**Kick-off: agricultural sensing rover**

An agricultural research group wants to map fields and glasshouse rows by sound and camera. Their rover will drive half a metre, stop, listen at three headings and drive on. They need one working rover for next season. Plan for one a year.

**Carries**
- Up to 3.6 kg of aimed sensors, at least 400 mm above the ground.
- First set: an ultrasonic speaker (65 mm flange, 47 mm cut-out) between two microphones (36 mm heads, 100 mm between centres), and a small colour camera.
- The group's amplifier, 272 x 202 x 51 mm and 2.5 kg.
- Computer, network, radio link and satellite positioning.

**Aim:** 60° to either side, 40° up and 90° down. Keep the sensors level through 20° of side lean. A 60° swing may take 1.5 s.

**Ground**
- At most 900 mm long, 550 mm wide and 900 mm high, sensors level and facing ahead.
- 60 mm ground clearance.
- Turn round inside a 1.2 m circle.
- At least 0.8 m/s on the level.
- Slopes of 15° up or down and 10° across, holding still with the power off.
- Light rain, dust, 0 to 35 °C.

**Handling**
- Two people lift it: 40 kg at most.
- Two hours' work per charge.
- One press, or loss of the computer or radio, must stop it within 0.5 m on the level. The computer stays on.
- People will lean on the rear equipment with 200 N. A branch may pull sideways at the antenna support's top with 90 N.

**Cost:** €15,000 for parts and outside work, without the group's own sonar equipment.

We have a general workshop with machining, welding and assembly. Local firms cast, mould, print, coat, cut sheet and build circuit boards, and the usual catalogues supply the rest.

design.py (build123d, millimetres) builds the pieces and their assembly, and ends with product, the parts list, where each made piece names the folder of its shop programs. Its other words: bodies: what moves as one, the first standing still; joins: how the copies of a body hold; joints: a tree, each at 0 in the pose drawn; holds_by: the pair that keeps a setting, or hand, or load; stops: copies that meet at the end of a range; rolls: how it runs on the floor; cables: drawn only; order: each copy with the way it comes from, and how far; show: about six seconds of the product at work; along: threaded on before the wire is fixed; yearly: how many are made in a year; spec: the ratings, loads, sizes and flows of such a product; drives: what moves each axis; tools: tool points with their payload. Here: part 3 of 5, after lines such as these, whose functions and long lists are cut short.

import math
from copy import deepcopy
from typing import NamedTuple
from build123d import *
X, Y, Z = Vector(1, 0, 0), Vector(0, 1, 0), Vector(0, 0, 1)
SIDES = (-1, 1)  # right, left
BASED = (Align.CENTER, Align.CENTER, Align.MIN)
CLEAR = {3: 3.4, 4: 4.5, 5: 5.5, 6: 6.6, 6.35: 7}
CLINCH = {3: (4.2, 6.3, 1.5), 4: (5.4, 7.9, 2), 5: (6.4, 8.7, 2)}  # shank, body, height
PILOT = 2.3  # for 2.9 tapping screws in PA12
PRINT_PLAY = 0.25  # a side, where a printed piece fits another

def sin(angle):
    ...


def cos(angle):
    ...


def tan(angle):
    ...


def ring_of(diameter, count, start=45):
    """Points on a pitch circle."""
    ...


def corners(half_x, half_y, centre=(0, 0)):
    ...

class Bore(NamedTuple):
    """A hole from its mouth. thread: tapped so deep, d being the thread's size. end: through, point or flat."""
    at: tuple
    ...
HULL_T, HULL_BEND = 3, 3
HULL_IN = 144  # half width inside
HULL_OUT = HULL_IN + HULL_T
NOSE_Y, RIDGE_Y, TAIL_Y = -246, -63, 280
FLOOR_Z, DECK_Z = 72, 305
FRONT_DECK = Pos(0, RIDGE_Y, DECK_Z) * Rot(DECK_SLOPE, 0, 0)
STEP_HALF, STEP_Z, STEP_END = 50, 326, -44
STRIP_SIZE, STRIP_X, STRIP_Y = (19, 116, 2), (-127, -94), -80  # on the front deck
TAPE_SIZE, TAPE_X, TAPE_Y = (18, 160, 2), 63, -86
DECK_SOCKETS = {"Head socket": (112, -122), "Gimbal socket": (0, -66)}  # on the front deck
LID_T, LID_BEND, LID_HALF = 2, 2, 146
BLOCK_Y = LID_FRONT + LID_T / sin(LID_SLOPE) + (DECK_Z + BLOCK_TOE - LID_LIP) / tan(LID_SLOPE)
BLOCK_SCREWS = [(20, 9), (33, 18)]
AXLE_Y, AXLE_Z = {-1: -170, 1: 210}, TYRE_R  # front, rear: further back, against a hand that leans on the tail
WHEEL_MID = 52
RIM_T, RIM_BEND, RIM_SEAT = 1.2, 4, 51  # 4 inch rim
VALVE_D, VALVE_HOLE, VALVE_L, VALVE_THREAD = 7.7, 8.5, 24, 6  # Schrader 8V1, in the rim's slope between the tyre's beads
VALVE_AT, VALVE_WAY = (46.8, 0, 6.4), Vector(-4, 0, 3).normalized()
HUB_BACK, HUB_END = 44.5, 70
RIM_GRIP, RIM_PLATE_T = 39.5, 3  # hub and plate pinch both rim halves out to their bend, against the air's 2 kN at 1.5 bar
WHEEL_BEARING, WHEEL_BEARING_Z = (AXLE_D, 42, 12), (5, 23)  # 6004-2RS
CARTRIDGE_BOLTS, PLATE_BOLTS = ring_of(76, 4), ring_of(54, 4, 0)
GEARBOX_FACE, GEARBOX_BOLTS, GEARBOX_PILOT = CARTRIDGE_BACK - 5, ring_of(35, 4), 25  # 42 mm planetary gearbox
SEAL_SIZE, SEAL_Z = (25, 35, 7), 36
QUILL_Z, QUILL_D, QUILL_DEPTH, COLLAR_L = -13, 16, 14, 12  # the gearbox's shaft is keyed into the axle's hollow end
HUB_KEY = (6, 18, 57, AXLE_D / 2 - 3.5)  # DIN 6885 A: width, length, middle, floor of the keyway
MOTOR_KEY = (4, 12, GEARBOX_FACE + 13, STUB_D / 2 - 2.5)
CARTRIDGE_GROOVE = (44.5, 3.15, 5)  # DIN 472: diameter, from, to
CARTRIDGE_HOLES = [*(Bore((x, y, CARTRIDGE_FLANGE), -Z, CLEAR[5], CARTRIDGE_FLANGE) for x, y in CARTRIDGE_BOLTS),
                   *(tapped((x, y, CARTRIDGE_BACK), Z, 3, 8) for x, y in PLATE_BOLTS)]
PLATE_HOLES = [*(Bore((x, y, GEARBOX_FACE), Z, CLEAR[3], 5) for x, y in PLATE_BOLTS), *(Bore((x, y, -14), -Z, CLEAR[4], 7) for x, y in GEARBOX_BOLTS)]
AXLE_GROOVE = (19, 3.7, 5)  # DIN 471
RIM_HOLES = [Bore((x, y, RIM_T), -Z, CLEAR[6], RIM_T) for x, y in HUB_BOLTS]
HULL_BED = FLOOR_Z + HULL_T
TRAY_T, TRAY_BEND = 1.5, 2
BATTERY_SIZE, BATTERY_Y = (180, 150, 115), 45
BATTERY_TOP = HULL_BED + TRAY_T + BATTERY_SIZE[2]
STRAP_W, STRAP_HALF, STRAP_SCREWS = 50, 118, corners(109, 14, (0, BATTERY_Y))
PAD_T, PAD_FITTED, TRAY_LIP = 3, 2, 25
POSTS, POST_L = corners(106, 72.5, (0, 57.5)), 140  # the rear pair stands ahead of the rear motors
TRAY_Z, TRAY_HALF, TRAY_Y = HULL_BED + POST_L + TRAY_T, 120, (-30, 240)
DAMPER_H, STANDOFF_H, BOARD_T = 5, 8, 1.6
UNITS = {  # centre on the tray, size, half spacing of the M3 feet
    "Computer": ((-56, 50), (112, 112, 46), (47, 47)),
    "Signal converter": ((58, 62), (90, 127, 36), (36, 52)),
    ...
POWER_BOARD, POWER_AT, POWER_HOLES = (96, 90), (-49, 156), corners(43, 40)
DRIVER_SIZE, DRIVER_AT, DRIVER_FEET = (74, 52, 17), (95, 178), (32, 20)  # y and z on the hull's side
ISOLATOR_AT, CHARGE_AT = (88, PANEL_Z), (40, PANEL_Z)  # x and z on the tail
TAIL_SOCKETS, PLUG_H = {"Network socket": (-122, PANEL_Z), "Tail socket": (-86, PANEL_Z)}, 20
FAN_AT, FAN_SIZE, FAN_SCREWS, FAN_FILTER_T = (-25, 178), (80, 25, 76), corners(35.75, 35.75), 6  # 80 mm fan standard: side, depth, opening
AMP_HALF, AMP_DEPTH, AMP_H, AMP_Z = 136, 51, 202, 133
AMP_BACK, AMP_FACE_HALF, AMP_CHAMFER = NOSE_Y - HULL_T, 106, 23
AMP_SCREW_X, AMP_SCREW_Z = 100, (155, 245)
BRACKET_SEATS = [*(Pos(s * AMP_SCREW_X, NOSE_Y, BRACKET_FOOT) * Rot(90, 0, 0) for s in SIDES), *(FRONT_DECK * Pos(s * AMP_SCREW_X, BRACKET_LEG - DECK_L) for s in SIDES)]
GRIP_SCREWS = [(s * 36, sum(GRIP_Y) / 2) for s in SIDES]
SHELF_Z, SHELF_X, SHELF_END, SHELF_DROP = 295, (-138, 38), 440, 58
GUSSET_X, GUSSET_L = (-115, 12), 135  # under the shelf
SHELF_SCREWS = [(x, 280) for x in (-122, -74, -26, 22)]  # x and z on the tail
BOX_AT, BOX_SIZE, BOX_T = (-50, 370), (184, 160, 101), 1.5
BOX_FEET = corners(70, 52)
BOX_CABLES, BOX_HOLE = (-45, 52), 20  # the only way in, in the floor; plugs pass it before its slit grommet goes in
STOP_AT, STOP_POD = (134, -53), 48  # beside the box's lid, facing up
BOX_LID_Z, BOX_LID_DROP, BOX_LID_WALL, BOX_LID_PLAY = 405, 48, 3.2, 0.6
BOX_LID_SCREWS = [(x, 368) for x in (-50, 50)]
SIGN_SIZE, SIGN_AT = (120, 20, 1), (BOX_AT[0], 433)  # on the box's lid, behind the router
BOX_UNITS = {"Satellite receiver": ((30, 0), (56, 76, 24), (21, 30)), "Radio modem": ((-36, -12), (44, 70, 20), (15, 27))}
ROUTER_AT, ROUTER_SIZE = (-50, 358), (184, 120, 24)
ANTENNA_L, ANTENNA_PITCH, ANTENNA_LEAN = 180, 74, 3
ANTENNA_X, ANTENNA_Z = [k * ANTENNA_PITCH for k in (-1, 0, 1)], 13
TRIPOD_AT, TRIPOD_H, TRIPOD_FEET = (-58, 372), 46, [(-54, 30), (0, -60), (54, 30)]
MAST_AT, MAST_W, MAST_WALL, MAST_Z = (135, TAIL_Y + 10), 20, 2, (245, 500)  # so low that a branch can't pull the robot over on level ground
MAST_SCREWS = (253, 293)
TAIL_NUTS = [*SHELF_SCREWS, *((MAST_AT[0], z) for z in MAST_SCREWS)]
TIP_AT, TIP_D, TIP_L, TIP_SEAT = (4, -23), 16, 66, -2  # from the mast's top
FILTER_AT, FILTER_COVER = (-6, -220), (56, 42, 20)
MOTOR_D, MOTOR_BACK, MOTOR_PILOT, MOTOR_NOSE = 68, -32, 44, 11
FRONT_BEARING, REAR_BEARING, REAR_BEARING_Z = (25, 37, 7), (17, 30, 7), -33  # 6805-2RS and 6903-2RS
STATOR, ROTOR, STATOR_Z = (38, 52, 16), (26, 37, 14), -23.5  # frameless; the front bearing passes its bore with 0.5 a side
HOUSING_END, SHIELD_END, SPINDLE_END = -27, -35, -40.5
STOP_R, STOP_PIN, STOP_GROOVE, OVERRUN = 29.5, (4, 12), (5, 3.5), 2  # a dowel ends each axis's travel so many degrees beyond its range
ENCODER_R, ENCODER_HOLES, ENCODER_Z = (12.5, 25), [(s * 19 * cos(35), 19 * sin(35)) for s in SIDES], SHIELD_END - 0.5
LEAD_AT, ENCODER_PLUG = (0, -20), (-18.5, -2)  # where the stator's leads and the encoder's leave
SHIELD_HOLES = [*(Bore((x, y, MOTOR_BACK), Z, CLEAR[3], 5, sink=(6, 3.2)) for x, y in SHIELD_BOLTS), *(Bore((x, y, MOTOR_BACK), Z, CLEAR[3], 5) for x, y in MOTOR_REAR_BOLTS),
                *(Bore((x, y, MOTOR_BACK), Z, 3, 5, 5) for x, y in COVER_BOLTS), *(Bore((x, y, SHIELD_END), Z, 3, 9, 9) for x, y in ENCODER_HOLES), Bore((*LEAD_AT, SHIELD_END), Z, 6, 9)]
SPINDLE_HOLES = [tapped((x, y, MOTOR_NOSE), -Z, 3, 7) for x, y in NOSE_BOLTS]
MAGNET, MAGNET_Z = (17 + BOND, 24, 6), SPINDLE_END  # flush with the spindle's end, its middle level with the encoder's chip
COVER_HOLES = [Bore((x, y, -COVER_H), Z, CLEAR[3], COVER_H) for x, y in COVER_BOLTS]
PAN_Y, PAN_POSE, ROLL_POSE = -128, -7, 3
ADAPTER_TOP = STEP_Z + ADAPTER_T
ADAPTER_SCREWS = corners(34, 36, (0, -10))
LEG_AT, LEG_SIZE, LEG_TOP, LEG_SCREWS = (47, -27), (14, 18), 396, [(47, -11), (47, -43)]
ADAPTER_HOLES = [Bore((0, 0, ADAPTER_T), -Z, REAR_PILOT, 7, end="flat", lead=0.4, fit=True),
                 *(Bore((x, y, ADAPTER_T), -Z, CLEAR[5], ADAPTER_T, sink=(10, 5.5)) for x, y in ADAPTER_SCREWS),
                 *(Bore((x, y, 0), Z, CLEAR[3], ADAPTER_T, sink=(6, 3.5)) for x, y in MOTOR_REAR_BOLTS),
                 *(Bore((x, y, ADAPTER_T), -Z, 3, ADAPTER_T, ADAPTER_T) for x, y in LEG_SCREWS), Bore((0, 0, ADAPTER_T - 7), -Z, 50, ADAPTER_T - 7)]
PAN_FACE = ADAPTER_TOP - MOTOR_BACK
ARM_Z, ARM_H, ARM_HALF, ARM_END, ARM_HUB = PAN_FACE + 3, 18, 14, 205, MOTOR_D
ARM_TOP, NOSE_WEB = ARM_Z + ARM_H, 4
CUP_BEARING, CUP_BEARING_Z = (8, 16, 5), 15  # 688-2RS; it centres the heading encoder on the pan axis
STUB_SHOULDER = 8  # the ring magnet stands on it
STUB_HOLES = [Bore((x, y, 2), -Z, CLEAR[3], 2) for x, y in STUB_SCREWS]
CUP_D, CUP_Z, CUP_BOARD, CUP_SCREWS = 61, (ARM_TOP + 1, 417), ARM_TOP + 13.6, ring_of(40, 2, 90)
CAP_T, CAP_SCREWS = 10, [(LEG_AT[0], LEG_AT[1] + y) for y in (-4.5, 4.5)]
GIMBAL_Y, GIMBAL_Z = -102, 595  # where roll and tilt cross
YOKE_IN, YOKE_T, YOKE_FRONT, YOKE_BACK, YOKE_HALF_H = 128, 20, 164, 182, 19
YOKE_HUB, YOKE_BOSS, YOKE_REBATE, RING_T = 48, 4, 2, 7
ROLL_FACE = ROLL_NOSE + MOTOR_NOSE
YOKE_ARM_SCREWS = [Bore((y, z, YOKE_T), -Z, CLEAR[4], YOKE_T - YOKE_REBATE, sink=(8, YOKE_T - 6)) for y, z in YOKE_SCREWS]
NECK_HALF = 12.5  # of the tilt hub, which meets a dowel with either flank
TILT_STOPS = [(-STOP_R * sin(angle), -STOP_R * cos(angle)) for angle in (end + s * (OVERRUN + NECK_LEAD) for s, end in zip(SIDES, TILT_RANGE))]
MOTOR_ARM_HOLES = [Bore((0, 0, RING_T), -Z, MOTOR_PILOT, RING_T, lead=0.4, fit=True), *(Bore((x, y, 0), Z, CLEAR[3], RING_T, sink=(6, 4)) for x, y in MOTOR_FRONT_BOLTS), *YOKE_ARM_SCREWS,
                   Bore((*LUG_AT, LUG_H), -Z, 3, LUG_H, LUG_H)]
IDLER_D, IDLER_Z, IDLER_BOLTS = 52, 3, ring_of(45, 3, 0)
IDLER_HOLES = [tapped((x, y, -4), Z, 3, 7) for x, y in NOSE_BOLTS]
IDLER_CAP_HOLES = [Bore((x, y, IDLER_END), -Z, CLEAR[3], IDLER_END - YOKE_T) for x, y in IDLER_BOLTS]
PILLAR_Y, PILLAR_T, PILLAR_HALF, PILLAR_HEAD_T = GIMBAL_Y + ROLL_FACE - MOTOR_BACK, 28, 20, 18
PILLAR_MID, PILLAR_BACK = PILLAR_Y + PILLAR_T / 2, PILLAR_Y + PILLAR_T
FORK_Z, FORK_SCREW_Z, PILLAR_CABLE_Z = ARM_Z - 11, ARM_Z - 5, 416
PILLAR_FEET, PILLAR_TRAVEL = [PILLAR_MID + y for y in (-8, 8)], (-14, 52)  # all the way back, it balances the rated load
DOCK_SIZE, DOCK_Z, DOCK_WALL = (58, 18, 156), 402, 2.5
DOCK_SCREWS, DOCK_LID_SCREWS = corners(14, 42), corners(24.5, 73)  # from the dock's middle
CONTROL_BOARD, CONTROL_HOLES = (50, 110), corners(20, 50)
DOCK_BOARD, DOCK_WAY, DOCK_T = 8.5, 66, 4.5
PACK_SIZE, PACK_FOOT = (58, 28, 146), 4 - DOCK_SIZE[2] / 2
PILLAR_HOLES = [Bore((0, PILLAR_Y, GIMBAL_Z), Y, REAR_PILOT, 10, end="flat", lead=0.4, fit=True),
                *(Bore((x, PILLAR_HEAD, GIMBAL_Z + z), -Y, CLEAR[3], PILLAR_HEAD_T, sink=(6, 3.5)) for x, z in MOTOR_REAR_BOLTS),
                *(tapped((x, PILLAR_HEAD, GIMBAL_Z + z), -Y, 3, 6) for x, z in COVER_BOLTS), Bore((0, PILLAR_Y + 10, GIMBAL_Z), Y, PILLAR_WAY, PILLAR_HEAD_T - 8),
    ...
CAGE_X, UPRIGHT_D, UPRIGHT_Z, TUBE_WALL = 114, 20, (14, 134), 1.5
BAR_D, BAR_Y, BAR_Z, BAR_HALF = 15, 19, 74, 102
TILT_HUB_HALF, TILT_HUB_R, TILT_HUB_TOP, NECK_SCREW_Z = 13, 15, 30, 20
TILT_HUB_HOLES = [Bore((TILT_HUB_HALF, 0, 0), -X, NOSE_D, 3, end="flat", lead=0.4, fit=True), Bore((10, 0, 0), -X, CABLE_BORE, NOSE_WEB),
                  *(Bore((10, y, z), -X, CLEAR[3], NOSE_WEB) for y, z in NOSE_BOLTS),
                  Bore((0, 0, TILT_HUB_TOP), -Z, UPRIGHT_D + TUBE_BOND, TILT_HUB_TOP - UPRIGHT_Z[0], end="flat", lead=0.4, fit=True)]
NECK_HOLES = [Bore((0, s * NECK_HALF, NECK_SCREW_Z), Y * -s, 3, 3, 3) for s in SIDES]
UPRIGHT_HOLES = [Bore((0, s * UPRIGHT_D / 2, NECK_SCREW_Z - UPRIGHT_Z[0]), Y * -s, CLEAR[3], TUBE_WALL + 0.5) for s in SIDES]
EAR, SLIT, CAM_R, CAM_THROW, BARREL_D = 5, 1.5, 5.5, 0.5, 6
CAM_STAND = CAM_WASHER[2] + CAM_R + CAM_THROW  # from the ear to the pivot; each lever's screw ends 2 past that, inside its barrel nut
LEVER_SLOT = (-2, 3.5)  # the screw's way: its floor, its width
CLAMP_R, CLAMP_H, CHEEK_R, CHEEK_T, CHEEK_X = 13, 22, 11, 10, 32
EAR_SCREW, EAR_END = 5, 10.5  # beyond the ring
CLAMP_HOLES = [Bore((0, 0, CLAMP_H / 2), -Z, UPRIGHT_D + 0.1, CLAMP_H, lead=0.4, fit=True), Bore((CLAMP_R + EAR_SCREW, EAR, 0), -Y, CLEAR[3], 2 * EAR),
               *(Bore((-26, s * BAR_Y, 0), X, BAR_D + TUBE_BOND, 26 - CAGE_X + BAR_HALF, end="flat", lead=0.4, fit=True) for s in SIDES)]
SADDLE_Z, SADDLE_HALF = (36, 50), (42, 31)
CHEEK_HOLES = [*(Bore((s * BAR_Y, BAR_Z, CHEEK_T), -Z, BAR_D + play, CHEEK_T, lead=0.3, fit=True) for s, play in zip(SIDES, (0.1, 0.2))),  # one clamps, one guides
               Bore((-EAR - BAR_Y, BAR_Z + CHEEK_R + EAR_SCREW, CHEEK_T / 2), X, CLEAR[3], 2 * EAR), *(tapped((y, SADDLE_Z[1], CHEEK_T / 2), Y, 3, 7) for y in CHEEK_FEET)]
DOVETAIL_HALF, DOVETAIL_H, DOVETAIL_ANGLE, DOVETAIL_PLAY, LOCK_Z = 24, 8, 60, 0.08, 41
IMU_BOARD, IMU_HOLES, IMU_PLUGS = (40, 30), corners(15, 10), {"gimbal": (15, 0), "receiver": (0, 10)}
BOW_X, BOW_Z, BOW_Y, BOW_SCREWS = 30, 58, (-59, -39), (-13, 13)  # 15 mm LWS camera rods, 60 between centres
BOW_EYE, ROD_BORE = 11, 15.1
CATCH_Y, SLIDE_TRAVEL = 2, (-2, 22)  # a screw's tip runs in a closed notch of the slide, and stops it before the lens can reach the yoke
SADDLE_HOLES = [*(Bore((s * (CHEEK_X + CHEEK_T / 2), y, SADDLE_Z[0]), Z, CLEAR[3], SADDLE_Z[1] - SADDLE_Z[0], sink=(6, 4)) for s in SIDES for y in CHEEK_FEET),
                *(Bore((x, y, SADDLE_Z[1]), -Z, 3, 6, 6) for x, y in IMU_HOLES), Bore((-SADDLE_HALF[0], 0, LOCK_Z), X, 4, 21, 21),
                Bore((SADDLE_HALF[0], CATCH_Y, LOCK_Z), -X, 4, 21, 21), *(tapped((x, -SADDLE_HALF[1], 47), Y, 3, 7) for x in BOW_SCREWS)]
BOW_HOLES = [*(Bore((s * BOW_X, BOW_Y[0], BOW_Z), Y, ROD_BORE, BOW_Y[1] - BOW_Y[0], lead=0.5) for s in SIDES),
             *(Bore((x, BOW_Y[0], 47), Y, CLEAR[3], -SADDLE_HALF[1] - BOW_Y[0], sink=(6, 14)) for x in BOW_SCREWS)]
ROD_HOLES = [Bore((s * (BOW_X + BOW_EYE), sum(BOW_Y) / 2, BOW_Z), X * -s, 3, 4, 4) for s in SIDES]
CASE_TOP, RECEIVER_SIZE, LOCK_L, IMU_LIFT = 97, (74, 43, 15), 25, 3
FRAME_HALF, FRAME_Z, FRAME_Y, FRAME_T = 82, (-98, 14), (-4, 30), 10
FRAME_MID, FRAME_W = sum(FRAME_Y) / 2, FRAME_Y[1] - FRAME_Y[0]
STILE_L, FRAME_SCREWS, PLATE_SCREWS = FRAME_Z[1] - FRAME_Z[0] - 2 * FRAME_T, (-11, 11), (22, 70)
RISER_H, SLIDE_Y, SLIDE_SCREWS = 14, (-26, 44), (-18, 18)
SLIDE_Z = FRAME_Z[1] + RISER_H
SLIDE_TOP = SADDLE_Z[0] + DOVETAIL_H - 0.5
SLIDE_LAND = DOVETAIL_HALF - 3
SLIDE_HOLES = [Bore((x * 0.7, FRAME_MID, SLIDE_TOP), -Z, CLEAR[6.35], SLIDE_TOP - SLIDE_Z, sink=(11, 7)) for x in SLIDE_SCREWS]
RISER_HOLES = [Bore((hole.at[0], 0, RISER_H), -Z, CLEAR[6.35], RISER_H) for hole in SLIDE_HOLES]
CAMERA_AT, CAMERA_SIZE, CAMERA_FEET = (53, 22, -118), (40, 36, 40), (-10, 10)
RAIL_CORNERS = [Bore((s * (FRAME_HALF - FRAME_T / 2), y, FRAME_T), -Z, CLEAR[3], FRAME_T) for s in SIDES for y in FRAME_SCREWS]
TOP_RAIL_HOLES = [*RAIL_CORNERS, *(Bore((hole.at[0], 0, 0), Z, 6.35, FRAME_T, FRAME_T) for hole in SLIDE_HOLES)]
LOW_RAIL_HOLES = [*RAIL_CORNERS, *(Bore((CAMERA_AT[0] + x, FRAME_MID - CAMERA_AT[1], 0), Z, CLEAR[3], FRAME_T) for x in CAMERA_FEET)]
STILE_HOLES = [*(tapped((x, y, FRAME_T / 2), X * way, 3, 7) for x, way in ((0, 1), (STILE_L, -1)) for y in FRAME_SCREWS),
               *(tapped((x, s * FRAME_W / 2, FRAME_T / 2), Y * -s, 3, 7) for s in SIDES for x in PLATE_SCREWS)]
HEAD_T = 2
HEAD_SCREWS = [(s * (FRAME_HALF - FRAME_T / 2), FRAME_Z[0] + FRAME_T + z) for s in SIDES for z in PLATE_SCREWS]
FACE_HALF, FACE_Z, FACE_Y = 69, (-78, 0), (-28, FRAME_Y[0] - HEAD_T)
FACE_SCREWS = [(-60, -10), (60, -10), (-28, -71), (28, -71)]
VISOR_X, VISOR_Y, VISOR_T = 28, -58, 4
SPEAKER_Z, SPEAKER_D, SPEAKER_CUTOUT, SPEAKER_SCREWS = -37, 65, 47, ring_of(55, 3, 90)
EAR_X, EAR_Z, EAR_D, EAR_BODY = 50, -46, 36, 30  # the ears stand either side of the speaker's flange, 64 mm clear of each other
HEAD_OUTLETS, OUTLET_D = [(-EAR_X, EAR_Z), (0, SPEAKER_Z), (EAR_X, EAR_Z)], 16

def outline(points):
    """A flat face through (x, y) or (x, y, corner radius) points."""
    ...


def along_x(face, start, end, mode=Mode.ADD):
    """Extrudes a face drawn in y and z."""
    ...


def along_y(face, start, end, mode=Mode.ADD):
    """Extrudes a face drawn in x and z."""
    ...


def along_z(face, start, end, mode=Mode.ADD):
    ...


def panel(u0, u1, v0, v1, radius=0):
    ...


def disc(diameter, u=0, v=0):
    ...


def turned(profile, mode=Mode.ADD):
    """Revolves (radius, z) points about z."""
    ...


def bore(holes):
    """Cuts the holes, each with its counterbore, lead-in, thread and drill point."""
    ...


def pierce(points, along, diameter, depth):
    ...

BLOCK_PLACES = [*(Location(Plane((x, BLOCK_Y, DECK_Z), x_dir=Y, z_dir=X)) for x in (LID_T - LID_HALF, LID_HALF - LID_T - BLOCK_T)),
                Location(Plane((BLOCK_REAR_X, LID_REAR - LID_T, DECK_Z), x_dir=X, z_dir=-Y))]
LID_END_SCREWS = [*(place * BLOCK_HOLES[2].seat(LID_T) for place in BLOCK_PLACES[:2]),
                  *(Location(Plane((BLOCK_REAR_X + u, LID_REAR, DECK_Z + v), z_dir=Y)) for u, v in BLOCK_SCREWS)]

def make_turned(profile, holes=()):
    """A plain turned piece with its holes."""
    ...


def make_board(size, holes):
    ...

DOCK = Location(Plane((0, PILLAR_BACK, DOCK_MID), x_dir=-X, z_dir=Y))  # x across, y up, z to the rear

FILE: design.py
# ======== Cage
def make_tilt_hub():
    """Joins an upright to its spindle; x points outward."""
    shoulder = TILT_HUB_R + 1
    with BuildPart() as hub:
        along_x(outline([(-TILT_HUB_R, -TILT_HUB_R, TILT_HUB_R), (TILT_HUB_R, -TILT_HUB_R, TILT_HUB_R), (TILT_HUB_R, shoulder), (-TILT_HUB_R, shoulder)]), -TILT_HUB_HALF, TILT_HUB_HALF)
        along_z(outline([(-NECK_HALF, -NECK_HALF, NECK_HALF), (TILT_HUB_HALF, -NECK_HALF), (TILT_HUB_HALF, NECK_HALF), (-NECK_HALF, NECK_HALF, NECK_HALF)]), shoulder, TILT_HUB_TOP)
        along_x(disc(25), -TILT_HUB_HALF, 10 - NOSE_WEB, Mode.SUBTRACT)
        bore(TILT_HUB_HOLES + NECK_HOLES)
    return hub.part


def make_tube(diameter, length):
    return make_ring(diameter - 2 * TUBE_WALL, diameter, length)


def make_upright():
    with BuildPart() as upright:
        add(make_tube(UPRIGHT_D, UPRIGHT_Z[1] - UPRIGHT_Z[0]))
        bore(UPRIGHT_HOLES)
    return upright.part


def make_crossbar():
    return make_tube(BAR_D, 2 * BAR_HALF)


def make_tube_plug():
    inside = UPRIGHT_D / 2 - TUBE_WALL + 0.25
    return make_turned([(0, -10), (inside - 0.5, -10), (inside, -9), (inside, 0), (11, 0), (11, 4, 1.5), (8, 4), (8, 3), (0, 3)])


def make_cross_clamp():
    """A slit ring on the upright, with sockets for both crossbars; x points outward."""
    half = CLAMP_H / 2
    with BuildPart() as clamp:
        along_z(disc(2 * CLAMP_R), -half, half)
        along_z(panel(0, CLAMP_R + EAR_END, -EAR, EAR, 2), -half, half)
        along_z(panel(-26, -8, -BAR_Y - half, BAR_Y + half), -half, half)
        fillet([edge for edge in clamp.edges().filter_by(Axis.Z) if abs(edge.center().length - CLAMP_R) < 0.01 and edge.center().Y], 3.2)
        along_x(panel(-BAR_Y - half, BAR_Y + half, -half, half, half), -26, CLAMP_R + EAR_END, Mode.INTERSECT)
        along_z(panel(0, CLAMP_R + EAR_END, -SLIT / 2, SLIT / 2), -half, half, Mode.SUBTRACT)
        bore(CLAMP_HOLES)
    return clamp.part


def lever_holes(height):
    return [Bore((0, 0, height / 2), -Z, BARREL_D + 0.1, height)]


def make_cam_lever(ring, height, wrap, flare):
    """A cam, half a millimetre off its barrel nut and turned past centre. Its handle wraps the ring to that angle, and then flares for a fingertip."""
    centre, radius = Vector(-ring - EAR_SCREW, -EAR - CAM_STAND), ring + 4.5
    start = math.degrees(math.atan2(-centre.Y, -centre.X))
    with BuildPart() as lever:
        with BuildSketch() as plan:
            SlotArc(Edge.make_circle(radius, Plane(centre), start, wrap), 3.6)
            SlotArc(Edge.make_circle(8, Plane(centre + Vector(cos(wrap), sin(wrap)) * (radius + 8)), wrap + 180 - flare, wrap + 180), 3.6)
            with Locations((0.2, -CAM_THROW)):
                Circle(CAM_R)
            fillet([vertex for vertex in plan.vertices() if abs((Vector(vertex) - Vector(0.2, -CAM_THROW)).length - CAM_R) < 0.01 and vertex.X < 0], 3.2)
        extrude(amount=height / 2, both=True)
        along_z(panel(LEVER_SLOT[0], CAM_R + 2, -CAM_R - 4, CAM_R + 4), -LEVER_SLOT[1] / 2, LEVER_SLOT[1] / 2, Mode.SUBTRACT)
        bore(lever_holes(height))
    return lever.part


def make_large_lever():
    return make_cam_lever(CLAMP_R, CLAMP_H, 85, 50)


def make_small_lever():
    return make_cam_lever(CHEEK_R, CHEEK_T, 82, 40)


def make_barrel_nut():
    with BuildPart() as nut:
        Cylinder(BARREL_D / 2, CHEEK_T)
        pierce([(0, -BARREL_D / 2, 0)], Y, 3, BARREL_D)
    return nut.part


def make_bar_clamp():
    """A cheek on both crossbars, drawn flat: x along the robot, y up."""
    top = BAR_Z + CHEEK_R + EAR_END
    with BuildPart() as cheek:
        along_z(outline([(-SADDLE_HALF[1] + 3, SADDLE_Z[1]), (SADDLE_HALF[1] - 3, SADDLE_Z[1]), (BAR_Y + CHEEK_R, BAR_Z - 6), (BAR_Y + CHEEK_R, BAR_Z + CHEEK_R, CHEEK_R),
                         (EAR - BAR_Y, BAR_Z + CHEEK_R, 1.6), (EAR - BAR_Y, top, 2), (-EAR - BAR_Y, top, 2), (-EAR - BAR_Y, BAR_Z + CHEEK_R - 1.5, 2),
                         (-BAR_Y - CHEEK_R, BAR_Z + 7, 8), (-BAR_Y - CHEEK_R, BAR_Z - 6)]), 0, CHEEK_T)
        along_z(panel(-BAR_Y - SLIT / 2, -BAR_Y + SLIT / 2, BAR_Z, top), 0, CHEEK_T, Mode.SUBTRACT)
        along_z(panel(-7, 7, SADDLE_Z[1] + 6, BAR_Z + 4, 4), 0, CHEEK_T, Mode.SUBTRACT)  # window for the sensor's cable
        bore(CHEEK_HOLES)
    return cheek.part


def dovetail(play):
    top, foot = DOVETAIL_HALF - play, DOVETAIL_HALF - DOVETAIL_H / tan(DOVETAIL_ANGLE) - play
    return outline([(-foot, SADDLE_Z[0]), (foot, SADDLE_Z[0]), (top, SADDLE_Z[0] + DOVETAIL_H), (-top, SADDLE_Z[0] + DOVETAIL_H)])


def make_slide_saddle():
    with BuildPart() as saddle:
        along_z(panel(-SADDLE_HALF[0], SADDLE_HALF[0], -SADDLE_HALF[1], SADDLE_HALF[1], 3), *SADDLE_Z)
        along_y(dovetail(0), -SADDLE_HALF[1], SADDLE_HALF[1], Mode.SUBTRACT)
        bore(SADDLE_HOLES)
    return saddle.part


def make_payload_slide():
    """Slides fore and aft in the saddle to balance the tilt axis."""
    with BuildPart() as slide:
        along_y(dovetail(DOVETAIL_PLAY), *SLIDE_Y)
        along_z(panel(-SLIDE_LAND, SLIDE_LAND, *SLIDE_Y), SADDLE_Z[0], SLIDE_TOP, Mode.INTERSECT)
        along_z(panel(-30, 30, *SLIDE_Y), SLIDE_Z, SADDLE_Z[0])
        along_z(Pos(0, CATCH_Y) * panel(13.5, 30, -SLIDE_TRAVEL[1] - 2, -SLIDE_TRAVEL[0] + 2, 3.2), LOCK_Z - 2.5, SLIDE_TOP, Mode.SUBTRACT)  # for the catch screw
        bore(SLIDE_HOLES)
    return slide.part


def make_rod_bracket():
    """The bow in front of the saddle, with two eyes for camera rods."""
    eye = BOW_EYE
    with BuildPart() as bow:
        along_y(outline([(-BOW_X - eye, BOW_Z + eye, eye), (-BOW_X - eye, BOW_Z - 8, 12), (-20, 40, 12), (20, 40, 12), (BOW_X + eye, BOW_Z - 8, 12), (BOW_X + eye, BOW_Z + eye, eye),
                         (BOW_X - 7, BOW_Z + eye, 6), (15, 53, 6), (-15, 53, 6), (7 - BOW_X, BOW_Z + eye, 6)]), *BOW_Y)
        along_y(panel(-17.5, 17.5, SLIDE_TOP + 0.5, 51.5, 2), BOW_Y[1], -SADDLE_HALF[1])
        bore(BOW_HOLES + ROD_HOLES)
    return bow.part


def make_sensor_case():
    """Covers the inertial sensor between the cheeks; its front has ribs and the balance scale."""
    half, floor = CHEEK_X - PRINT_PLAY, SADDLE_Z[1]
    with BuildPart() as case:
        along_x(outline([(-31, floor), (31, floor), (31, CASE_TOP, 8), (-29, CASE_TOP, 3), (-29, 80), (-38, 72, 3), (-38, 57, 3), (-31, 54)]), -half, half)
        along_x(disc(14, -30, 87), -half, half)
        along_z(panel(2.5 - half, half - 2.5, -28, 28, 2), floor, CASE_TOP - 4, Mode.SUBTRACT)
        for k in range(4):
            along_x(panel(-40, -36.5 + 4 * (k == 3), 59 + 5 * k, 61.5 + 5 * k), 5 - half, half - 5, Mode.SUBTRACT)
        for k in range(-4, 5):  # ticks, 6 mm apart
            along_x(panel(-38, -36.2, 83, 91), 6 * k - 0.6, 6 * k + 0.6, Mode.SUBTRACT)
        pierce([(-half, s * BAR_Y, BAR_Z) for s in SIDES], X, BAR_D + 2 * PRINT_PLAY, 2 * half)
        pierce([(half, 0, floor + 14)], -X, 8, 3)
        pierce([(0, 0, CASE_TOP)], -Z, 8, 5)
    return case.part


def make_sensor_board():
    return make_board(IMU_BOARD, IMU_HOLES)


def make_receiver():
    length, width, height = RECEIVER_SIZE
    with BuildPart() as receiver:
        along_z(panel(-length / 2, length / 2, -width / 2, width / 2, 4), 0, height)
        fillet(receiver.edges().group_by(Axis.Z)[-1], 2.5)
        along_z(panel(-12, 26, -12, 12, 2), height - 0.6, height, Mode.SUBTRACT)
        along_x(disc(12, -4, height / 2), -length / 2 - 4, -length / 2)
        along_x(disc(7, -4, height / 2), -length / 2 - 4, -length / 2 - 1, Mode.SUBTRACT)
    return receiver.part


# ======== Sonar head
def frame_section():
    """The head's aluminium profile, drawn in y and z, with a groove along its outer face."""
    half = FRAME_W / 2
    return outline([(-half, 0, 1), (half, 0, 1), (half, FRAME_T, 1), (4, FRAME_T), (4, FRAME_T - 2), (-4, FRAME_T - 2), (-4, FRAME_T), (-half, FRAME_T, 1)])


def make_frame_bar(start, end, holes):
    with BuildPart() as bar:
        along_x(frame_section(), start, end)
        bore(holes)
    return bar.part


def make_top_rail():
    return make_frame_bar(-FRAME_HALF, FRAME_HALF, TOP_RAIL_HOLES)


def make_bottom_rail():
    return make_frame_bar(-FRAME_HALF, FRAME_HALF, LOW_RAIL_HOLES)


def make_head_stile():
    return make_frame_bar(0, STILE_L, STILE_HOLES)


def make_head_riser():
    with BuildPart() as riser:
        along_z(panel(-45, 45, -FRAME_W / 2, FRAME_W / 2, 3), 0, RISER_H)
        for s in SIDES:  # lightening pockets
            along_z(Pos(s * 31, 0) * panel(-10, 10, -13, 13, 6), 0, RISER_H - 3, Mode.SUBTRACT)
        bore(RISER_HOLES)
    return riser.part


def head_plate():
    """Drawn flat: x across, y up."""
    along_z(panel(1 - FRAME_HALF, FRAME_HALF - 1, FRAME_Z[0] + 6, FRAME_Z[1] - 8, 2), 0, HEAD_T)
    pierce([(x, z, 0) for x, z in HEAD_SCREWS], Z, CLEAR[3], HEAD_T)


def make_front_plate():
    with BuildPart() as plate:
        head_plate()
        pierce([(x, z, 0) for x, z in FACE_SCREWS], Z, 3.2, HEAD_T)
        pierce([(0, SPEAKER_Z, 0)], Z, SPEAKER_CUTOUT + 3, HEAD_T)
        pierce([(s * EAR_X, EAR_Z, 0) for s in SIDES], Z, EAR_BODY + 2, HEAD_T)
    return plate.part


def make_back_plate():
    with BuildPart() as plate:
        head_plate()
        pierce([(x, z, 0) for x, z in HEAD_OUTLETS], Z, OUTLET_D, HEAD_T)
    return plate.part


def make_face_block():
    """Holds the speaker between both ears, with a visor over each ear."""
    front, back = FACE_Y
    with BuildPart() as face:
        along_y(panel(-FACE_HALF, FACE_HALF, *FACE_Z, 2), front, back)
        along_y(panel(3 - FACE_HALF, FACE_HALF - 3, FACE_Z[0] + 3, FACE_Z[1] - 3, 1), front + 4, back, Mode.SUBTRACT)
        for x, z, diameter in [(-EAR_X, EAR_Z, EAR_BODY + 6), (EAR_X, EAR_Z, EAR_BODY + 6), *((x, z, 9) for x, z in FACE_SCREWS), *((x, SPEAKER_Z + z, 7.5) for x, z in SPEAKER_SCREWS)]:
            along_y(disc(diameter, x, z), front, back)
        for s in SIDES:
            along_z(outline([(s * VISOR_X, front), (s * FACE_HALF, front), (s * FACE_HALF, VISOR_Y, 2), (s * VISOR_X, VISOR_Y, 2)]), FACE_Z[1] - VISOR_T, FACE_Z[1])
            pierce([(s * (VISOR_X + FACE_HALF) / 2, (front + VISOR_Y) / 2, FACE_Z[1])], -Z, 19, VISOR_T)
            pierce([(s * EAR_X, front, EAR_Z)], Y, EAR_BODY + 2 * PRINT_PLAY, back - front)
        pierce([(0, front, SPEAKER_Z)], Y, SPEAKER_CUTOUT, back - front)
        pierce([(x, front, SPEAKER_Z + z) for x, z in SPEAKER_SCREWS], Y, PILOT, 9)
        pierce([(x, back, z) for x, z in FACE_SCREWS], -Y, PILOT, 10)
    return face.part


def make_speaker():
    """A ring radiator with a pointed phase plug; it sounds along +z."""
    body = SPEAKER_CUTOUT / 2 - 0.5
    with BuildPart() as speaker:
        turned([(0, -26), (body, -26, 2), (body, 0), (SPEAKER_D / 2, 0), (SPEAKER_D / 2, 4, 1), (21, 4), (17, 0.5), (14.5, 3.5, 2), (11.5, 0.5), (8.5, 3.5, 2), (5.5, 0.5), (3, 7, 3), (0, 10)])
        bore([Bore((x, y, 4), -Z, 3.2, 4, sink=(6, 1.5)) for x, y in SPEAKER_SCREWS])
    return speaker.part


def make_microphone():
    """A condenser capsule behind a mesh, with six screws round it; it listens along +z."""
    with BuildPart() as microphone:
        turned([(0, -48), (EAR_BODY / 2, -48, 1), (EAR_BODY / 2, 0), (EAR_D / 2, 0), (EAR_D / 2, 10, 1), (11, 10), (11, 8.5), (0, 8.5)])
        for x, y in ring_of(29, 6, 0):
            along_z(disc(4, x, y), 10, 11.3)
        for x, y in [(0, 0), *ring_of(7, 6, 30), *ring_of(15, 12, 0)]:
            along_z(disc(2.6, x, y), 7, 8.5, Mode.SUBTRACT)
    return microphone.part


def make_camera():
    """It looks along -y; its lens thread is a C mount, 1 inch by 32."""
    width, depth, height = CAMERA_SIZE
    with BuildPart() as camera:
        along_y(panel(-width / 2, width / 2, -height / 2, height / 2, 3), -depth / 2, depth / 2)
        along_y(panel(-6, 6, -5, 5, 1), depth / 2, depth / 2 + 6)
        pierce([(0, -depth / 2, 0)], Y, 25.4, 6)
        pierce([(x, 0, height / 2) for x in CAMERA_FEET], -Z, 3, 8)
    return camera.part


def make_lens():
    """A wide lens with ribbed iris and focus rings; it looks along +z."""
    with BuildPart() as lens:
        turned([(0, -4), (12.7, -4), (12.7, 0), (18, 0), (18, 10), (19.5, 11), (19.5, 24), (18.5, 24), (18.5, 27), (21.5, 29), (21.5, 40), (20.5, 40), (20.5, 43), (23.5, 45), (23.5, 61),
                (22.5, 61), (22.5, 64), (26, 67), (26, 78, 1), (23.5, 78), (22, 73), (17, 71), (16.5, 69), (8, 72.5, 25), (0, 72.5)])
        for radius, start, end in ((21.5, 30, 39), (23.5, 47, 59)):
            with Locations((0, 0, start)), PolarLocations(radius, 24):
                Box(1.4, 2, end - start, align=BASED, mode=Mode.SUBTRACT)
    return lens.part


# ======== Standard parts
def make_ring(bore_d, outside, height):
    with BuildPart() as ring:
        Cylinder(outside / 2, height, align=BASED)
        Cylinder(bore_d / 2, height, align=BASED, mode=Mode.SUBTRACT)
    return ring.part


def make_bearing_ring(size, outer):
    """One ring of a ball bearing, its seat's edges broken."""
    race, seat, width = (0.68 * size[0] + 0.32 * size[1]) / 2 + 0.05 * outer, size[outer] / 2, size[2]
    edge = seat + (-0.3 if outer else 0.3)
    return make_turned([(race, 0), (edge, 0), (seat, 0.3), (seat, width - 0.3), (edge, width), (race, width)])


HEADS = {  # head's diameter and height, key
    "ISO4762": {3: (5.5, 3, 2.5), 4: (7, 4, 3), 5: (8.5, 5, 4)}, "ISO7380": {3: (5.7, 1.65, 2), 4: (7.6, 2.2, 2.5), 5: (9.5, 2.75, 3)},
    "ISO4017": {6: (10, 4, 0), 8: (13, 5.3, 0)}, "TAPPING": {2.9: (5.5, 2.4, 2)}, "UNC": {6.35: (9.5, 6.35, 4.76)}}


def make_screw(standard, d, length):
    across, height, key = HEADS[standard][d]
    tip = [(0, -length), (0.3, -length), (d / 2, 0.8 * d - length)] if standard == "TAPPING" else [(0, -length), (0.38 * d, -length), (d / 2, 0.12 * d - length)]
    with BuildPart() as screw:
        if standard == "ISO4017":
            turned([*tip, (d / 2, 0), (0, 0)])
            with BuildSketch():
                RegularPolygon(across / 2, 6, major_radius=False)
            extrude(amount=height)
        else:
            crown = 0.75 * height if standard in ("ISO7380", "TAPPING") else 0.1 * d
            turned([*tip, (d / 2, 0), (across / 2, 0), (across / 2, height, crown), (0, height)])
            with BuildSketch(Plane.XY.offset(height)):
                RegularPolygon(key / 2, 6, major_radius=False)
            extrude(amount=-0.55 * height, mode=Mode.SUBTRACT)
    return screw.part


def make_set_screw(d, length):
    with BuildPart() as screw:
        turned([(0, -length), (0.38 * d, -length), (d / 2, 0.12 * d - length), (d / 2, 0), (0, 0)])
        with BuildSketch():
            RegularPolygon(d / 4, 6, major_radius=False)
        extrude(amount=-d / 2, mode=Mode.SUBTRACT)
    return screw.part


def make_lock_screw():
    with BuildPart() as screw:
        turned([(0, -LOCK_L), (1.5, -LOCK_L), (2, 0.5 - LOCK_L), (2, 0), (4, 0), (4, 5), (0, 5)])
        along_y(panel(-10, 10, 3, 11, 3), -1.5, 1.5)
    return screw.part


def make_clinch_nut(d):
    shank, body, height = CLINCH[d]
    return make_turned([(d / 2, -0.9), (shank / 2, -0.9), (shank / 2, 0), (body / 2, 0), (body / 2, height), (d / 2, height)])


def make_hexagon(flats, height, bore_d):
    with BuildPart() as nut:
        with BuildSketch():
            RegularPolygon(flats / 2, 6, major_radius=False)
            Circle(bore_d / 2, mode=Mode.SUBTRACT)
        extrude(amount=height)
    return nut.part


def make_dowel(d, length):
    return make_turned([(0, 0), (0.4 * d, 0), (d / 2, 0.1 * d), (d / 2, length - 0.1 * d), (0.4 * d, length), (0, length)])


def make_grommet(hole, sheet):
    """The sheet's face is at z = 0."""
    neck = hole / 2
    return make_turned([(neck - 3, 3), (neck + 3, 3, 2), (neck + 3, 0), (neck, 0), (neck, -sheet), (neck + 1.2, -sheet), (neck - 0.5, -sheet - 3), (neck - 3, -sheet - 3)])


# ======== Where each copy stands
PLACES = {}


def at(origin, z=Z, x=None):
    return Location(Plane(origin, x_dir=x, z_dir=z))


def place(name, body, *locations):
    PLACES.setdefault(name, []).extend((body, location) for location in locations)


def copies(name, piece):
    return [piece.moved(location) for _, location in PLACES[name]]


def flat(x):
    """For a piece drawn flat with x along the robot and y up."""
    return at((x, 0, 0), X, Y)


HOME = Location()
for name in ("Hull floor", "Rear deck", "Gimbal step", "Lid top", "Lid gutter", "Tail shelf", "Cord grip"):
    place(name, "base", HOME)
place("Hull side", "base", flat(-HULL_OUT), flat(HULL_IN))
place("Front deck", "base", FRONT_DECK)
place("Lid block", "base", *BLOCK_PLACES)
place("Lid side", "base", flat(-LID_HALF), flat(LID_HALF - LID_T))
place("Lid gasket", "base", Pos(0, 0, DECK_Z))
place("Lid screw", "base", *(at((s * LID_HALF, BLOCK_Y + u, DECK_Z + v), X * s) for s in SIDES for u, v in BLOCK_SCREWS), *LID_END_SCREWS)
place("Deck strip", "base", *(FRONT_DECK * Pos(x, STRIP_Y) for x in STRIP_X))
place("Step strip", "base", *(FRONT_DECK * Pos(s * TAPE_X, TAPE_Y) for s in SIDES))
place("Grip screw", "base", *(Pos(x, y, STEP_Z) for x, y in GRIP_SCREWS))
place("Bracket nut", "base", *(seat * at((0, 0, -HULL_T), -Z) for seat in BRACKET_SEATS))
place("Tail nut", "base", *(at((x, TAIL_Y - HULL_T, z), -Y) for x, z in TAIL_NUTS))
place("Step nut", "base", *(at((x, PAN_Y + y, STEP_Z - HULL_T), -Z) for x, y in ADAPTER_SCREWS))

WHEELS = {"front right": (-1, -1, 12), "rear right": (-1, 1, -24), "front left": (1, -1, 120), "rear left": (1, 1, 240)}  # side, end, where its valve stands
DRIVES = {wheel: at((s * HULL_OUT, AXLE_Y[end], AXLE_Z), X * s, Y * s) for wheel, (s, end, _) in WHEELS.items()}
for wheel, drive in DRIVES.items():
    spun = drive * Rot(0, 0, WHEELS[wheel][2])
    for name in ("Bearing housing", "Motor plate"):
        place(name, "base", drive)
    place("Drive nut", "base", *(drive * at((x, y, -HULL_T), -Z) for x, y in CARTRIDGE_BOLTS))
    place("Drive screw", "base", *(drive * hole.seat() for hole in CARTRIDGE_HOLES[:4]))
    place("Plate screw", "base", *(drive * hole.seat() for hole in PLATE_HOLES[:4]))
    place("Gearbox screw", "base", *(drive * hole.seat() for hole in PLATE_HOLES[4:]))
    place("Gearmotor", "base", drive * Pos(0, 0, GEARBOX_FACE))
    place("Wheel bearing outer", "base", *(drive * Pos(0, 0, z) for z in WHEEL_BEARING_Z))
    place("Housing circlip", "base", drive * Pos(0, 0, CARTRIDGE_GROOVE[2] - 1.75))
    place("Lip seal", "base", drive * Pos(0, 0, SEAL_Z))
    for name in ("Axle", "Gearmotor shaft", "Hub"):
        place(name, wheel, spun)
    place("Wheel bearing inner", wheel, *(spun * Pos(0, 0, z) for z in WHEEL_BEARING_Z))
    place("Bearing spacer", wheel, spun * Pos(0, 0, WHEEL_BEARING_Z[0] + WHEEL_BEARING[2]))
    place("Axle circlip", wheel, spun * Pos(0, 0, AXLE_GROOVE[2] - 1.2))
    place("Axle collar", wheel, spun * Pos(0, 0, QUILL_Z))
    place("Coupling key", wheel, spun * Pos(MOTOR_KEY[3], 0, MOTOR_KEY[2]))
    place("Hub key", wheel, spun * Pos(HUB_KEY[3], 0, HUB_KEY[2]))
    middle = spun * Pos(0, 0, WHEEL_MID)
    valve = middle * at(VALVE_AT, VALVE_WAY, Y)
    place("Inner rim half", wheel, middle * Rot(180, 0, 0))
    place("Rim half", wheel, middle)
    place("Tyre", wheel, middle)
    place("Valve", wheel, valve)
    place("Valve cap", wheel, valve * Pos(0, 0, VALVE_L - VALVE_THREAD))
    place("Rim plate", wheel, middle * Pos(0, 0, RIM_T))
    place("Rim screw", wheel, *(middle * hole.seat(RIM_PLATE_T) for hole in RIM_HOLES))
    place("Axle washer", wheel, spun * Pos(0, 0, HUB_END))
    place("Axle screw", wheel, spun * Pos(0, 0, HUB_END + 2))

BATTERY = Pos(0, BATTERY_Y, HULL_BED + TRAY_T)
place("Battery tray", "base", Pos(0, BATTERY_Y, HULL_BED))
place("Lip pad", "base", *(BATTERY * at((0, s * (BATTERY_SIZE[1] / 2 + PAD_FITTED), TRAY_LIP / 2), Y * -s, X) for s in SIDES))
place("Battery", "base", BATTERY)
place("Battery pad", "base", Pos(0, BATTERY_Y, BATTERY_TOP + PAD_FITTED - PAD_T))
place("Battery strap", "base", BATTERY)
place("Strap nut", "base", *(Pos(x, y, HULL_BED + 2 * TRAY_T) for x, y in STRAP_SCREWS))
place("Floor screw", "base", *(at((x, y, FLOOR_Z), -Z) for x, y in POSTS + STRAP_SCREWS))
place("Tray post", "base", *(Pos(x, y, HULL_BED) for x, y in POSTS))
place("Equipment tray", "base", Pos(0, 0, TRAY_Z))
place("Tray screw", "base", *(Pos(x, y, TRAY_Z) for x, y in POSTS))
for name, (centre, _, feet) in UNITS.items():
    place(name, "base", Pos(*centre, TRAY_Z + DAMPER_H * (name == "Computer")))
    place("Computer screw" if name == "Computer" else "Unit screw", "base", *(at((x, y, TRAY_Z - TRAY_T), -Z) for x, y in corners(*feet, centre)))
place("Damper", "base", *(Pos(x, y, TRAY_Z) for x, y in corners(*UNITS["Computer"][2], UNITS["Computer"][0])))

POWER = Pos(*POWER_AT, TRAY_Z - TRAY_T + STANDOFF_H)
place("Power board", "base", POWER)
place("Standoff", "base", *(POWER * Pos(x, y, -STANDOFF_H) for x, y in POWER_HOLES))
place("Power board screw", "base", *(POWER * Pos(x, y, BOARD_T) for x, y in POWER_HOLES))
for s in SIDES:
    place("Motor driver", "base", at((s * HULL_IN, *DRIVER_AT), X * -s, Y * -s))
    place("Driver screw", "base", *(at((s * HULL_OUT, y, z), X * s) for y, z in corners(*DRIVER_FEET, DRIVER_AT)))
PANELS = {**{name: at((x, TAIL_Y, z), Y, X) for name, (x, z) in {"Isolator": ISOLATOR_AT, "Charging socket": CHARGE_AT, **TAIL_SOCKETS}.items()},
          **{name: FRONT_DECK * Pos(x, y) for name, (x, y) in DECK_SOCKETS.items()}, "Stop button": Pos(*BOX_AT, BOX_LID_Z) * Pos(*STOP_AT)}
for name, face in PANELS.items():
    place(name, "base", face)
    place("Panel nut", "base", face * at((0, 0, -HULL_T), -Z, X))
VENT = at((FAN_AT[0], TAIL_Y, FAN_AT[1]), Y, X)
FAN = VENT * at((0, 0, -HULL_T), -Z, X)
place("Fan", "base", FAN)
place("Fan filter", "base", VENT)
place("Fan screw", "base", *(VENT * Pos(x, y, FAN_FILTER_T) for x, y in FAN_SCREWS))
place("Fan nut", "base", *(FAN * Pos(x, y, FAN_SIZE[1]) for x, y in FAN_SCREWS))

place("Amplifier", "base", Pos(0, AMP_BACK, AMP_Z))
place("Amplifier cap", "base", Pos(0, AMP_BACK, AMP_Z + AMP_H))
place("Amplifier bracket", "base", *(Pos(s * AMP_SCREW_X, 0, 0) for s in SIDES))
place("Amplifier screw", "base", *(at((s * AMP_SCREW_X, NOSE_Y, z), Y) for s in SIDES for z in AMP_SCREW_Z))
place("Hanger screw", "base", *(seat * Pos(0, 0, HULL_T) for seat in BRACKET_SEATS))
for name in ("Speaker filter", "Filter cover"):
    place(name, "base", Pos(*FILTER_AT, STEP_Z))
BOX = Pos(*BOX_AT, SHELF_Z)
place("Shelf gusset", "base", *(Pos(0, TAIL_Y + HULL_T, SHELF_Z - HULL_T) * flat(x) for x in GUSSET_X))
place("Shelf screw", "base", *(at((x, TAIL_Y + HULL_T, z), Y) for x, z in SHELF_SCREWS))
place("Shelf nut", "base", *(BOX * at((x, y, -HULL_T), -Z) for x, y in BOX_FEET))
place("Rear box", "base", BOX)
place("Rear box end", "base", BOX * flat(-BOX_SIZE[0] / 2), BOX * flat(BOX_SIZE[0] / 2 - BOX_T))
place("Box nut", "base", *(BOX * at((x, BOX_SIZE[1] / 2 - BOX_T, z - SHELF_Z), -Y) for x, z in BOX_LID_SCREWS))
place("Box grommet", "base", BOX * Pos(*BOX_CABLES, BOX_T))
place("Box screw", "base", *(BOX * Pos(x, y, BOX_T) for x, y in BOX_FEET))
for name, (centre, _, feet) in BOX_UNITS.items():
    place(name, "base", BOX * Pos(*centre, BOX_T))
    place("Radio screw", "base", *(BOX * at((x, y, 0), -Z) for x, y in corners(*feet, centre)))
place("Rear box lid", "base", Pos(*BOX_AT, BOX_LID_Z))
place("Slope sign", "base", Pos(*SIGN_AT, BOX_LID_Z))
place("Box lid screw", "base", *(BOX * at((x, BOX_SIZE[1] / 2 + BOX_LID_PLAY + BOX_LID_WALL, z - SHELF_Z), Y) for x, z in BOX_LID_SCREWS))
ROUTER = Pos(*ROUTER_AT, BOX_LID_Z)
place("Router", "base", ROUTER)
place("Antenna", "base", *(ROUTER * Pos(x, -ROUTER_SIZE[1] / 2 - 13, ANTENNA_Z) * Rot(-ANTENNA_LEAN, 0, 0) for x in ANTENNA_X))
TRIPOD = Pos(*TRIPOD_AT, BOX_LID_Z + ROUTER_SIZE[2])
place("Tripod", "base", TRIPOD)
place("Link antenna", "base", TRIPOD * Pos(0, 0, TRIPOD_H + 30))
MAST_TOP = Pos(*MAST_AT, MAST_Z[1])
place("Mast", "base", Pos(*MAST_AT, MAST_Z[0]))
place("Mast screw", "base", *(at((MAST_AT[0], TAIL_Y + MAST_WALL, z), Y) for z in MAST_SCREWS))
place("Mast head", "base", MAST_TOP)
place("Mast antenna", "base", MAST_TOP * Pos(*TIP_AT, TIP_SEAT))

STAND = Pos(0, PAN_Y, 0)
PAN = STAND * Rot(0, 0, PAN_POSE)
YOKE = CAGE = PAN * Pos(0, GIMBAL_Y, GIMBAL_Z) * Rot(0, ROLL_POSE, 0)
MOTORS = {  # the body that holds it, the body that it turns, its housing's place, its spindle's place
    "pan": ("base", "pan", STAND * Pos(0, 0, PAN_FACE), PAN * Pos(0, 0, PAN_FACE)),
    "roll": ("pan", "yoke", PAN * at((0, GIMBAL_Y + ROLL_FACE, GIMBAL_Z), -Y, X), YOKE * at((0, ROLL_FACE, 0), -Y, X)),
    "tilt": ("yoke", "cage", YOKE * at((-YOKE_IN - RING_T, 0, 0), X, Z), CAGE * at((-YOKE_IN - RING_T, 0, 0), X, Z))}
for fixed, turning, housing, spindle in MOTORS.values():
    for name in ("Motor housing", "End shield"):
        place(name, fixed, housing)
    place("Lead sleeve", fixed, housing * Pos(*LEAD_AT, SHIELD_END))
    place("Shield screw", fixed, *(housing * hole.seat() for hole in SHIELD_HOLES[:2]))
    place("Wave washer", fixed, housing)
    place("Spindle sleeve", turning, spindle * Pos(0, 0, SPINDLE_END))
    place("Stator", fixed, housing * Pos(0, 0, STATOR_Z))
    place("Motor spindle", turning, spindle)
    place("Rotor", turning, spindle * Pos(0, 0, STATOR_Z + 1))
    place("Ring magnet", turning, spindle * Pos(0, 0, MAGNET_Z))
    for name, z in (("Front bearing", -FRONT_BEARING[2]), ("Rear bearing", REAR_BEARING_Z)):
        place(name + " outer", fixed, housing * Pos(0, 0, z))
        place(name + " inner", turning, spindle * Pos(0, 0, z))
    board = housing * Pos(0, 0, ENCODER_Z) * Rot(0, 180, 0)
    place("Encoder board", fixed, board)
    place("Encoder washer", fixed, *(board * Pos(x, y, -0.5) for x, y in ENCODER_HOLES))
    place("Encoder screw", fixed, *(board * Pos(x, y, BOARD_T) for x, y in ENCODER_HOLES))
    place("Nose screw", turning, *(spindle * hole.seat(NOSE_WEB) for hole in SPINDLE_HOLES))
for fixed, _, housing, _ in (MOTORS["pan"], MOTORS["roll"]):
    place("Stop pin", fixed, housing * Pos(STOP_R, 0, -STOP_PIN[1] / 2))

ADAPTER = STAND * Pos(0, 0, STEP_Z)
place("Gimbal adapter", "base", ADAPTER)
place("Adapter screw", "base", *(ADAPTER * hole.seat() for hole in ADAPTER_HOLES[1:5]))
place("Pan motor screw", "base", *(ADAPTER * hole.seat() for hole in ADAPTER_HOLES[5:9]))
for name in ("Encoder cup", "Encoder cap", "Encoder leg"):
    place(name, "base", STAND)
HEADING = STAND * Pos(0, 0, CUP_BOARD) * Rot(0, 180, 0)
place("Encoder board", "base", HEADING)
place("Heading screw", "base", *(HEADING * Pos(x, y, BOARD_T) for x, y in ENCODER_HOLES))
place("Cap screw", "base", *(STAND * Pos(x, y, z + 3) for points, z in ((CUP_SCREWS, CUP_Z[1]), (CAP_SCREWS, LEG_TOP)) for x, y in points))
place("Leg screw", "base", *(STAND * Pos(x, y, ADAPTER_TOP + 4) for x, y in LEG_SCREWS))
place("Pan arm", "pan", PAN * Pos(0, 0, ARM_Z))
place("Magnet stub", "pan", PAN * Pos(0, 0, ARM_TOP))
place("Ring magnet", "pan", PAN * Pos(0, 0, ARM_TOP + STUB_SHOULDER))
place("Cup bearing inner", "pan", PAN * Pos(0, 0, ARM_TOP + CUP_BEARING_Z))
place("Cup bearing outer", "base", STAND * Pos(0, 0, ARM_TOP + CUP_BEARING_Z))
place("Stub screw", "pan", *(PAN * Pos(0, 0, ARM_TOP) * hole.seat() for hole in STUB_HOLES))
place("Roll post", "pan", PAN)
for name, down in (("Post washer", 0), ("Post screw", 0.8)):
    place(name, "pan", *(PAN * at((0, y, ARM_Z + 6 - down), -Z) for y in PILLAR_FEET))
FORK_LEVER = PAN * at((-PILLAR_HALF - CAM_STAND, PILLAR_MID, FORK_SCREW_Z), Y, -Z)
place("Fork screw", "pan", PAN * at((PILLAR_HALF, PILLAR_MID, FORK_SCREW_Z), X))
ROLL_COVER = MOTORS["roll"][2] * Pos(0, 0, MOTOR_BACK - PILLAR_HEAD_T)
TILT_COVER = MOTORS["tilt"][2] * Pos(0, 0, MOTOR_BACK)
place("Motor cover", "pan", ROLL_COVER)
place("Motor cover", "yoke", TILT_COVER)
place("Roll motor screw", "pan", *(PAN * hole.seat() for hole in PILLAR_HOLES[1:5]))
for body, cover in (("pan", ROLL_COVER), ("yoke", TILT_COVER)):
    place("Cover screw", body, *(cover * hole.seat() for hole in COVER_HOLES))
CONTROL, PACK = PAN * DOCK * Pos(0, 0, DOCK_BOARD), PAN * DOCK * Pos(0, 0, DOCK_SIZE[1] + DOCK_T)
place("Controller case", "pan", PAN * DOCK)
place("Case screw", "pan", *(PAN * DOCK * Pos(x, y, DOCK_WALL) for x, y in DOCK_SCREWS))
place("Gimbal board", "pan", CONTROL)
place("Gimbal board screw", "pan", *(CONTROL * Pos(x, y, BOARD_T) for x, y in CONTROL_HOLES))
place("Battery dock", "pan", PACK)
place("Dock screw", "pan", *(PACK * Pos(x, y, -2.6) for x, y in DOCK_LID_SCREWS))
place("Pack contact", "pan", PACK)
place("Gimbal battery", "pan", PACK * Pos(0, PACK_FOOT, 0))

RIGHT_ARM, LEFT_ARM = (YOKE * at((s * YOKE_IN, 0, 0), X * s, Y) for s in SIDES)
place("Yoke bar", "yoke", YOKE)
place("Motor arm", "yoke", RIGHT_ARM)
place("Idler arm", "yoke", LEFT_ARM)
place("Yoke screw", "yoke", *(arm * hole.seat() for arm in (RIGHT_ARM, LEFT_ARM) for hole in YOKE_ARM_SCREWS))
place("Tilt motor screw", "yoke", *(RIGHT_ARM * hole.seat() for hole in MOTOR_ARM_HOLES[1:5]))
place("Stop pin", "yoke", *(RIGHT_ARM * Pos(x, y, RING_T - STOP_PIN[1]) for x, y in TILT_STOPS))
place("Lug screw", "yoke", RIGHT_ARM * MOTOR_ARM_HOLES[-1].seat())
place("Front bearing outer", "yoke", LEFT_ARM * Pos(0, 0, IDLER_Z))
place("Front bearing inner", "cage", LEFT_ARM * Pos(0, 0, IDLER_Z))
place("Idler spindle", "cage", LEFT_ARM)
place("Nose screw", "cage", *(LEFT_ARM * hole.seat(NOSE_WEB) for hole in IDLER_HOLES))
place("Idler cap", "yoke", LEFT_ARM)
place("Idler screw", "yoke", *(LEFT_ARM * hole.seat() for hole in IDLER_CAP_HOLES))

LEVERS = [("Small lever", "pan", FORK_LEVER)]
for s in SIDES:
    upright, clamp = CAGE * Pos(s * CAGE_X, 0, 0), CAGE * at((s * CAGE_X, 0, BAR_Z), Z * -s, X * s)
    cheek = CAGE * flat(s * (CHEEK_X + CHEEK_T / 2) - CHEEK_T / 2)
    place("Tilt hub", "cage", upright * at((0, 0, 0), Z, X * s))
    place("Neck screw", "cage", *(upright * hole.seat() for hole in NECK_HOLES))
    place("Upright", "cage", upright * Pos(0, 0, UPRIGHT_Z[0]))
    place("Tube plug", "cage", upright * Pos(0, 0, UPRIGHT_Z[1]))
    place("Cross clamp", "cage", clamp)
    place("Crossbar", "cage", CAGE * at((-BAR_HALF, s * BAR_Y, BAR_Z), X))
    place("Bar clamp", "cage", cheek)
    for name, lever in (("Large lever", clamp * Pos(CLAMP_R + EAR_SCREW, EAR + CAM_STAND, 0)),
                        ("Small lever", cheek * at((-BAR_Y - EAR - CAM_STAND, BAR_Z + CHEEK_R + EAR_SCREW, CHEEK_T / 2), Z, Y))):
        LEVERS.append((name, "cage", lever))
        place("Lever screw", "cage", lever * at((0, -2 * EAR - CAM_STAND, 0), -Y))
for name, body, lever in LEVERS:
    place(name, body, lever)
    place("Barrel nut", body, lever)
    place("Cam washer", body, lever * at((0, -CAM_STAND, 0), Y))
for name in ("Slide saddle", "Sensor case", "Rod bracket"):
    place(name, "cage", CAGE)
IMU = CAGE * Pos(0, 0, SADDLE_Z[1] + IMU_LIFT)
place("Cheek screw", "cage", *(CAGE * hole.seat() for hole in SADDLE_HOLES[:4]))
place("Sensor board", "cage", IMU)
place("Sensor spacer", "cage", *(IMU * Pos(x, y, -IMU_LIFT) for x, y in IMU_HOLES))
place("Sensor screw", "cage", *(IMU * Pos(x, y, BOARD_T) for x, y in IMU_HOLES))
place("Lock screw", "cage", CAGE * at((-SLIDE_LAND - LOCK_L, 0, LOCK_Z), -X, Y))
place("Catch screw", "cage", CAGE * at((SADDLE_HALF[0], CATCH_Y, LOCK_Z), X))
place("Rod screw", "cage", *(CAGE * hole.seat(0.6) for hole in ROD_HOLES))
place("Bracket screw", "cage", *(CAGE * hole.seat() for hole in BOW_HOLES[2:]))
place("Receiver", "cage", CAGE * Pos(0, -6, CASE_TOP))

TOP_RAIL, LOW_RAIL = CAGE * Pos(0, FRAME_MID, FRAME_Z[1] - FRAME_T), CAGE * at((0, FRAME_MID, FRAME_Z[0] + FRAME_T), -Z, X)
SPEAKER = CAGE * at((0, FACE_Y[0], SPEAKER_Z), -Y, X)
for name in ("Payload slide", "Face block"):
    place(name, "head", CAGE)
place("Top rail", "head", TOP_RAIL)
place("Bottom rail", "head", LOW_RAIL)
place("Head stile", "head", *(CAGE * at((s * (FRAME_HALF - FRAME_T), FRAME_MID, FRAME_Z[0] + FRAME_T), X * s, Z) for s in SIDES))
place("Frame screw", "head", *(rail * hole.seat() for rail in (LOW_RAIL, TOP_RAIL) for hole in RAIL_CORNERS))
place("Head riser", "head", CAGE * Pos(0, FRAME_MID, FRAME_Z[1]))
place("Slide screw", "head", *(CAGE * hole.seat() for hole in SLIDE_HOLES))
place("Front plate", "head", CAGE * at((0, FRAME_Y[0], 0), -Y, X))
place("Back plate", "head", CAGE * at((0, FRAME_Y[1] + HEAD_T, 0), -Y, X))
place("Head grommet", "head", *(CAGE * at((x, FRAME_Y[1] + HEAD_T, z), Y) for x, z in HEAD_OUTLETS))
place("Head screw", "head", *(CAGE * at((x, y + s * HEAD_T, z), Y * s) for s, y in zip(SIDES, FRAME_Y) for x, z in HEAD_SCREWS))
place("Face screw", "head", *(CAGE * at((x, FRAME_Y[0], z), Y) for x, z in FACE_SCREWS))
place("Speaker", "head", SPEAKER)
place("Speaker screw", "head", *(SPEAKER * Pos(x, y, 2.5) for x, y in SPEAKER_SCREWS))
place("Microphone", "head", *(CAGE * at((s * EAR_X, FACE_Y[0], EAR_Z), -Y, X) for s in SIDES))
place("Camera", "head", CAGE * Pos(*CAMERA_AT))
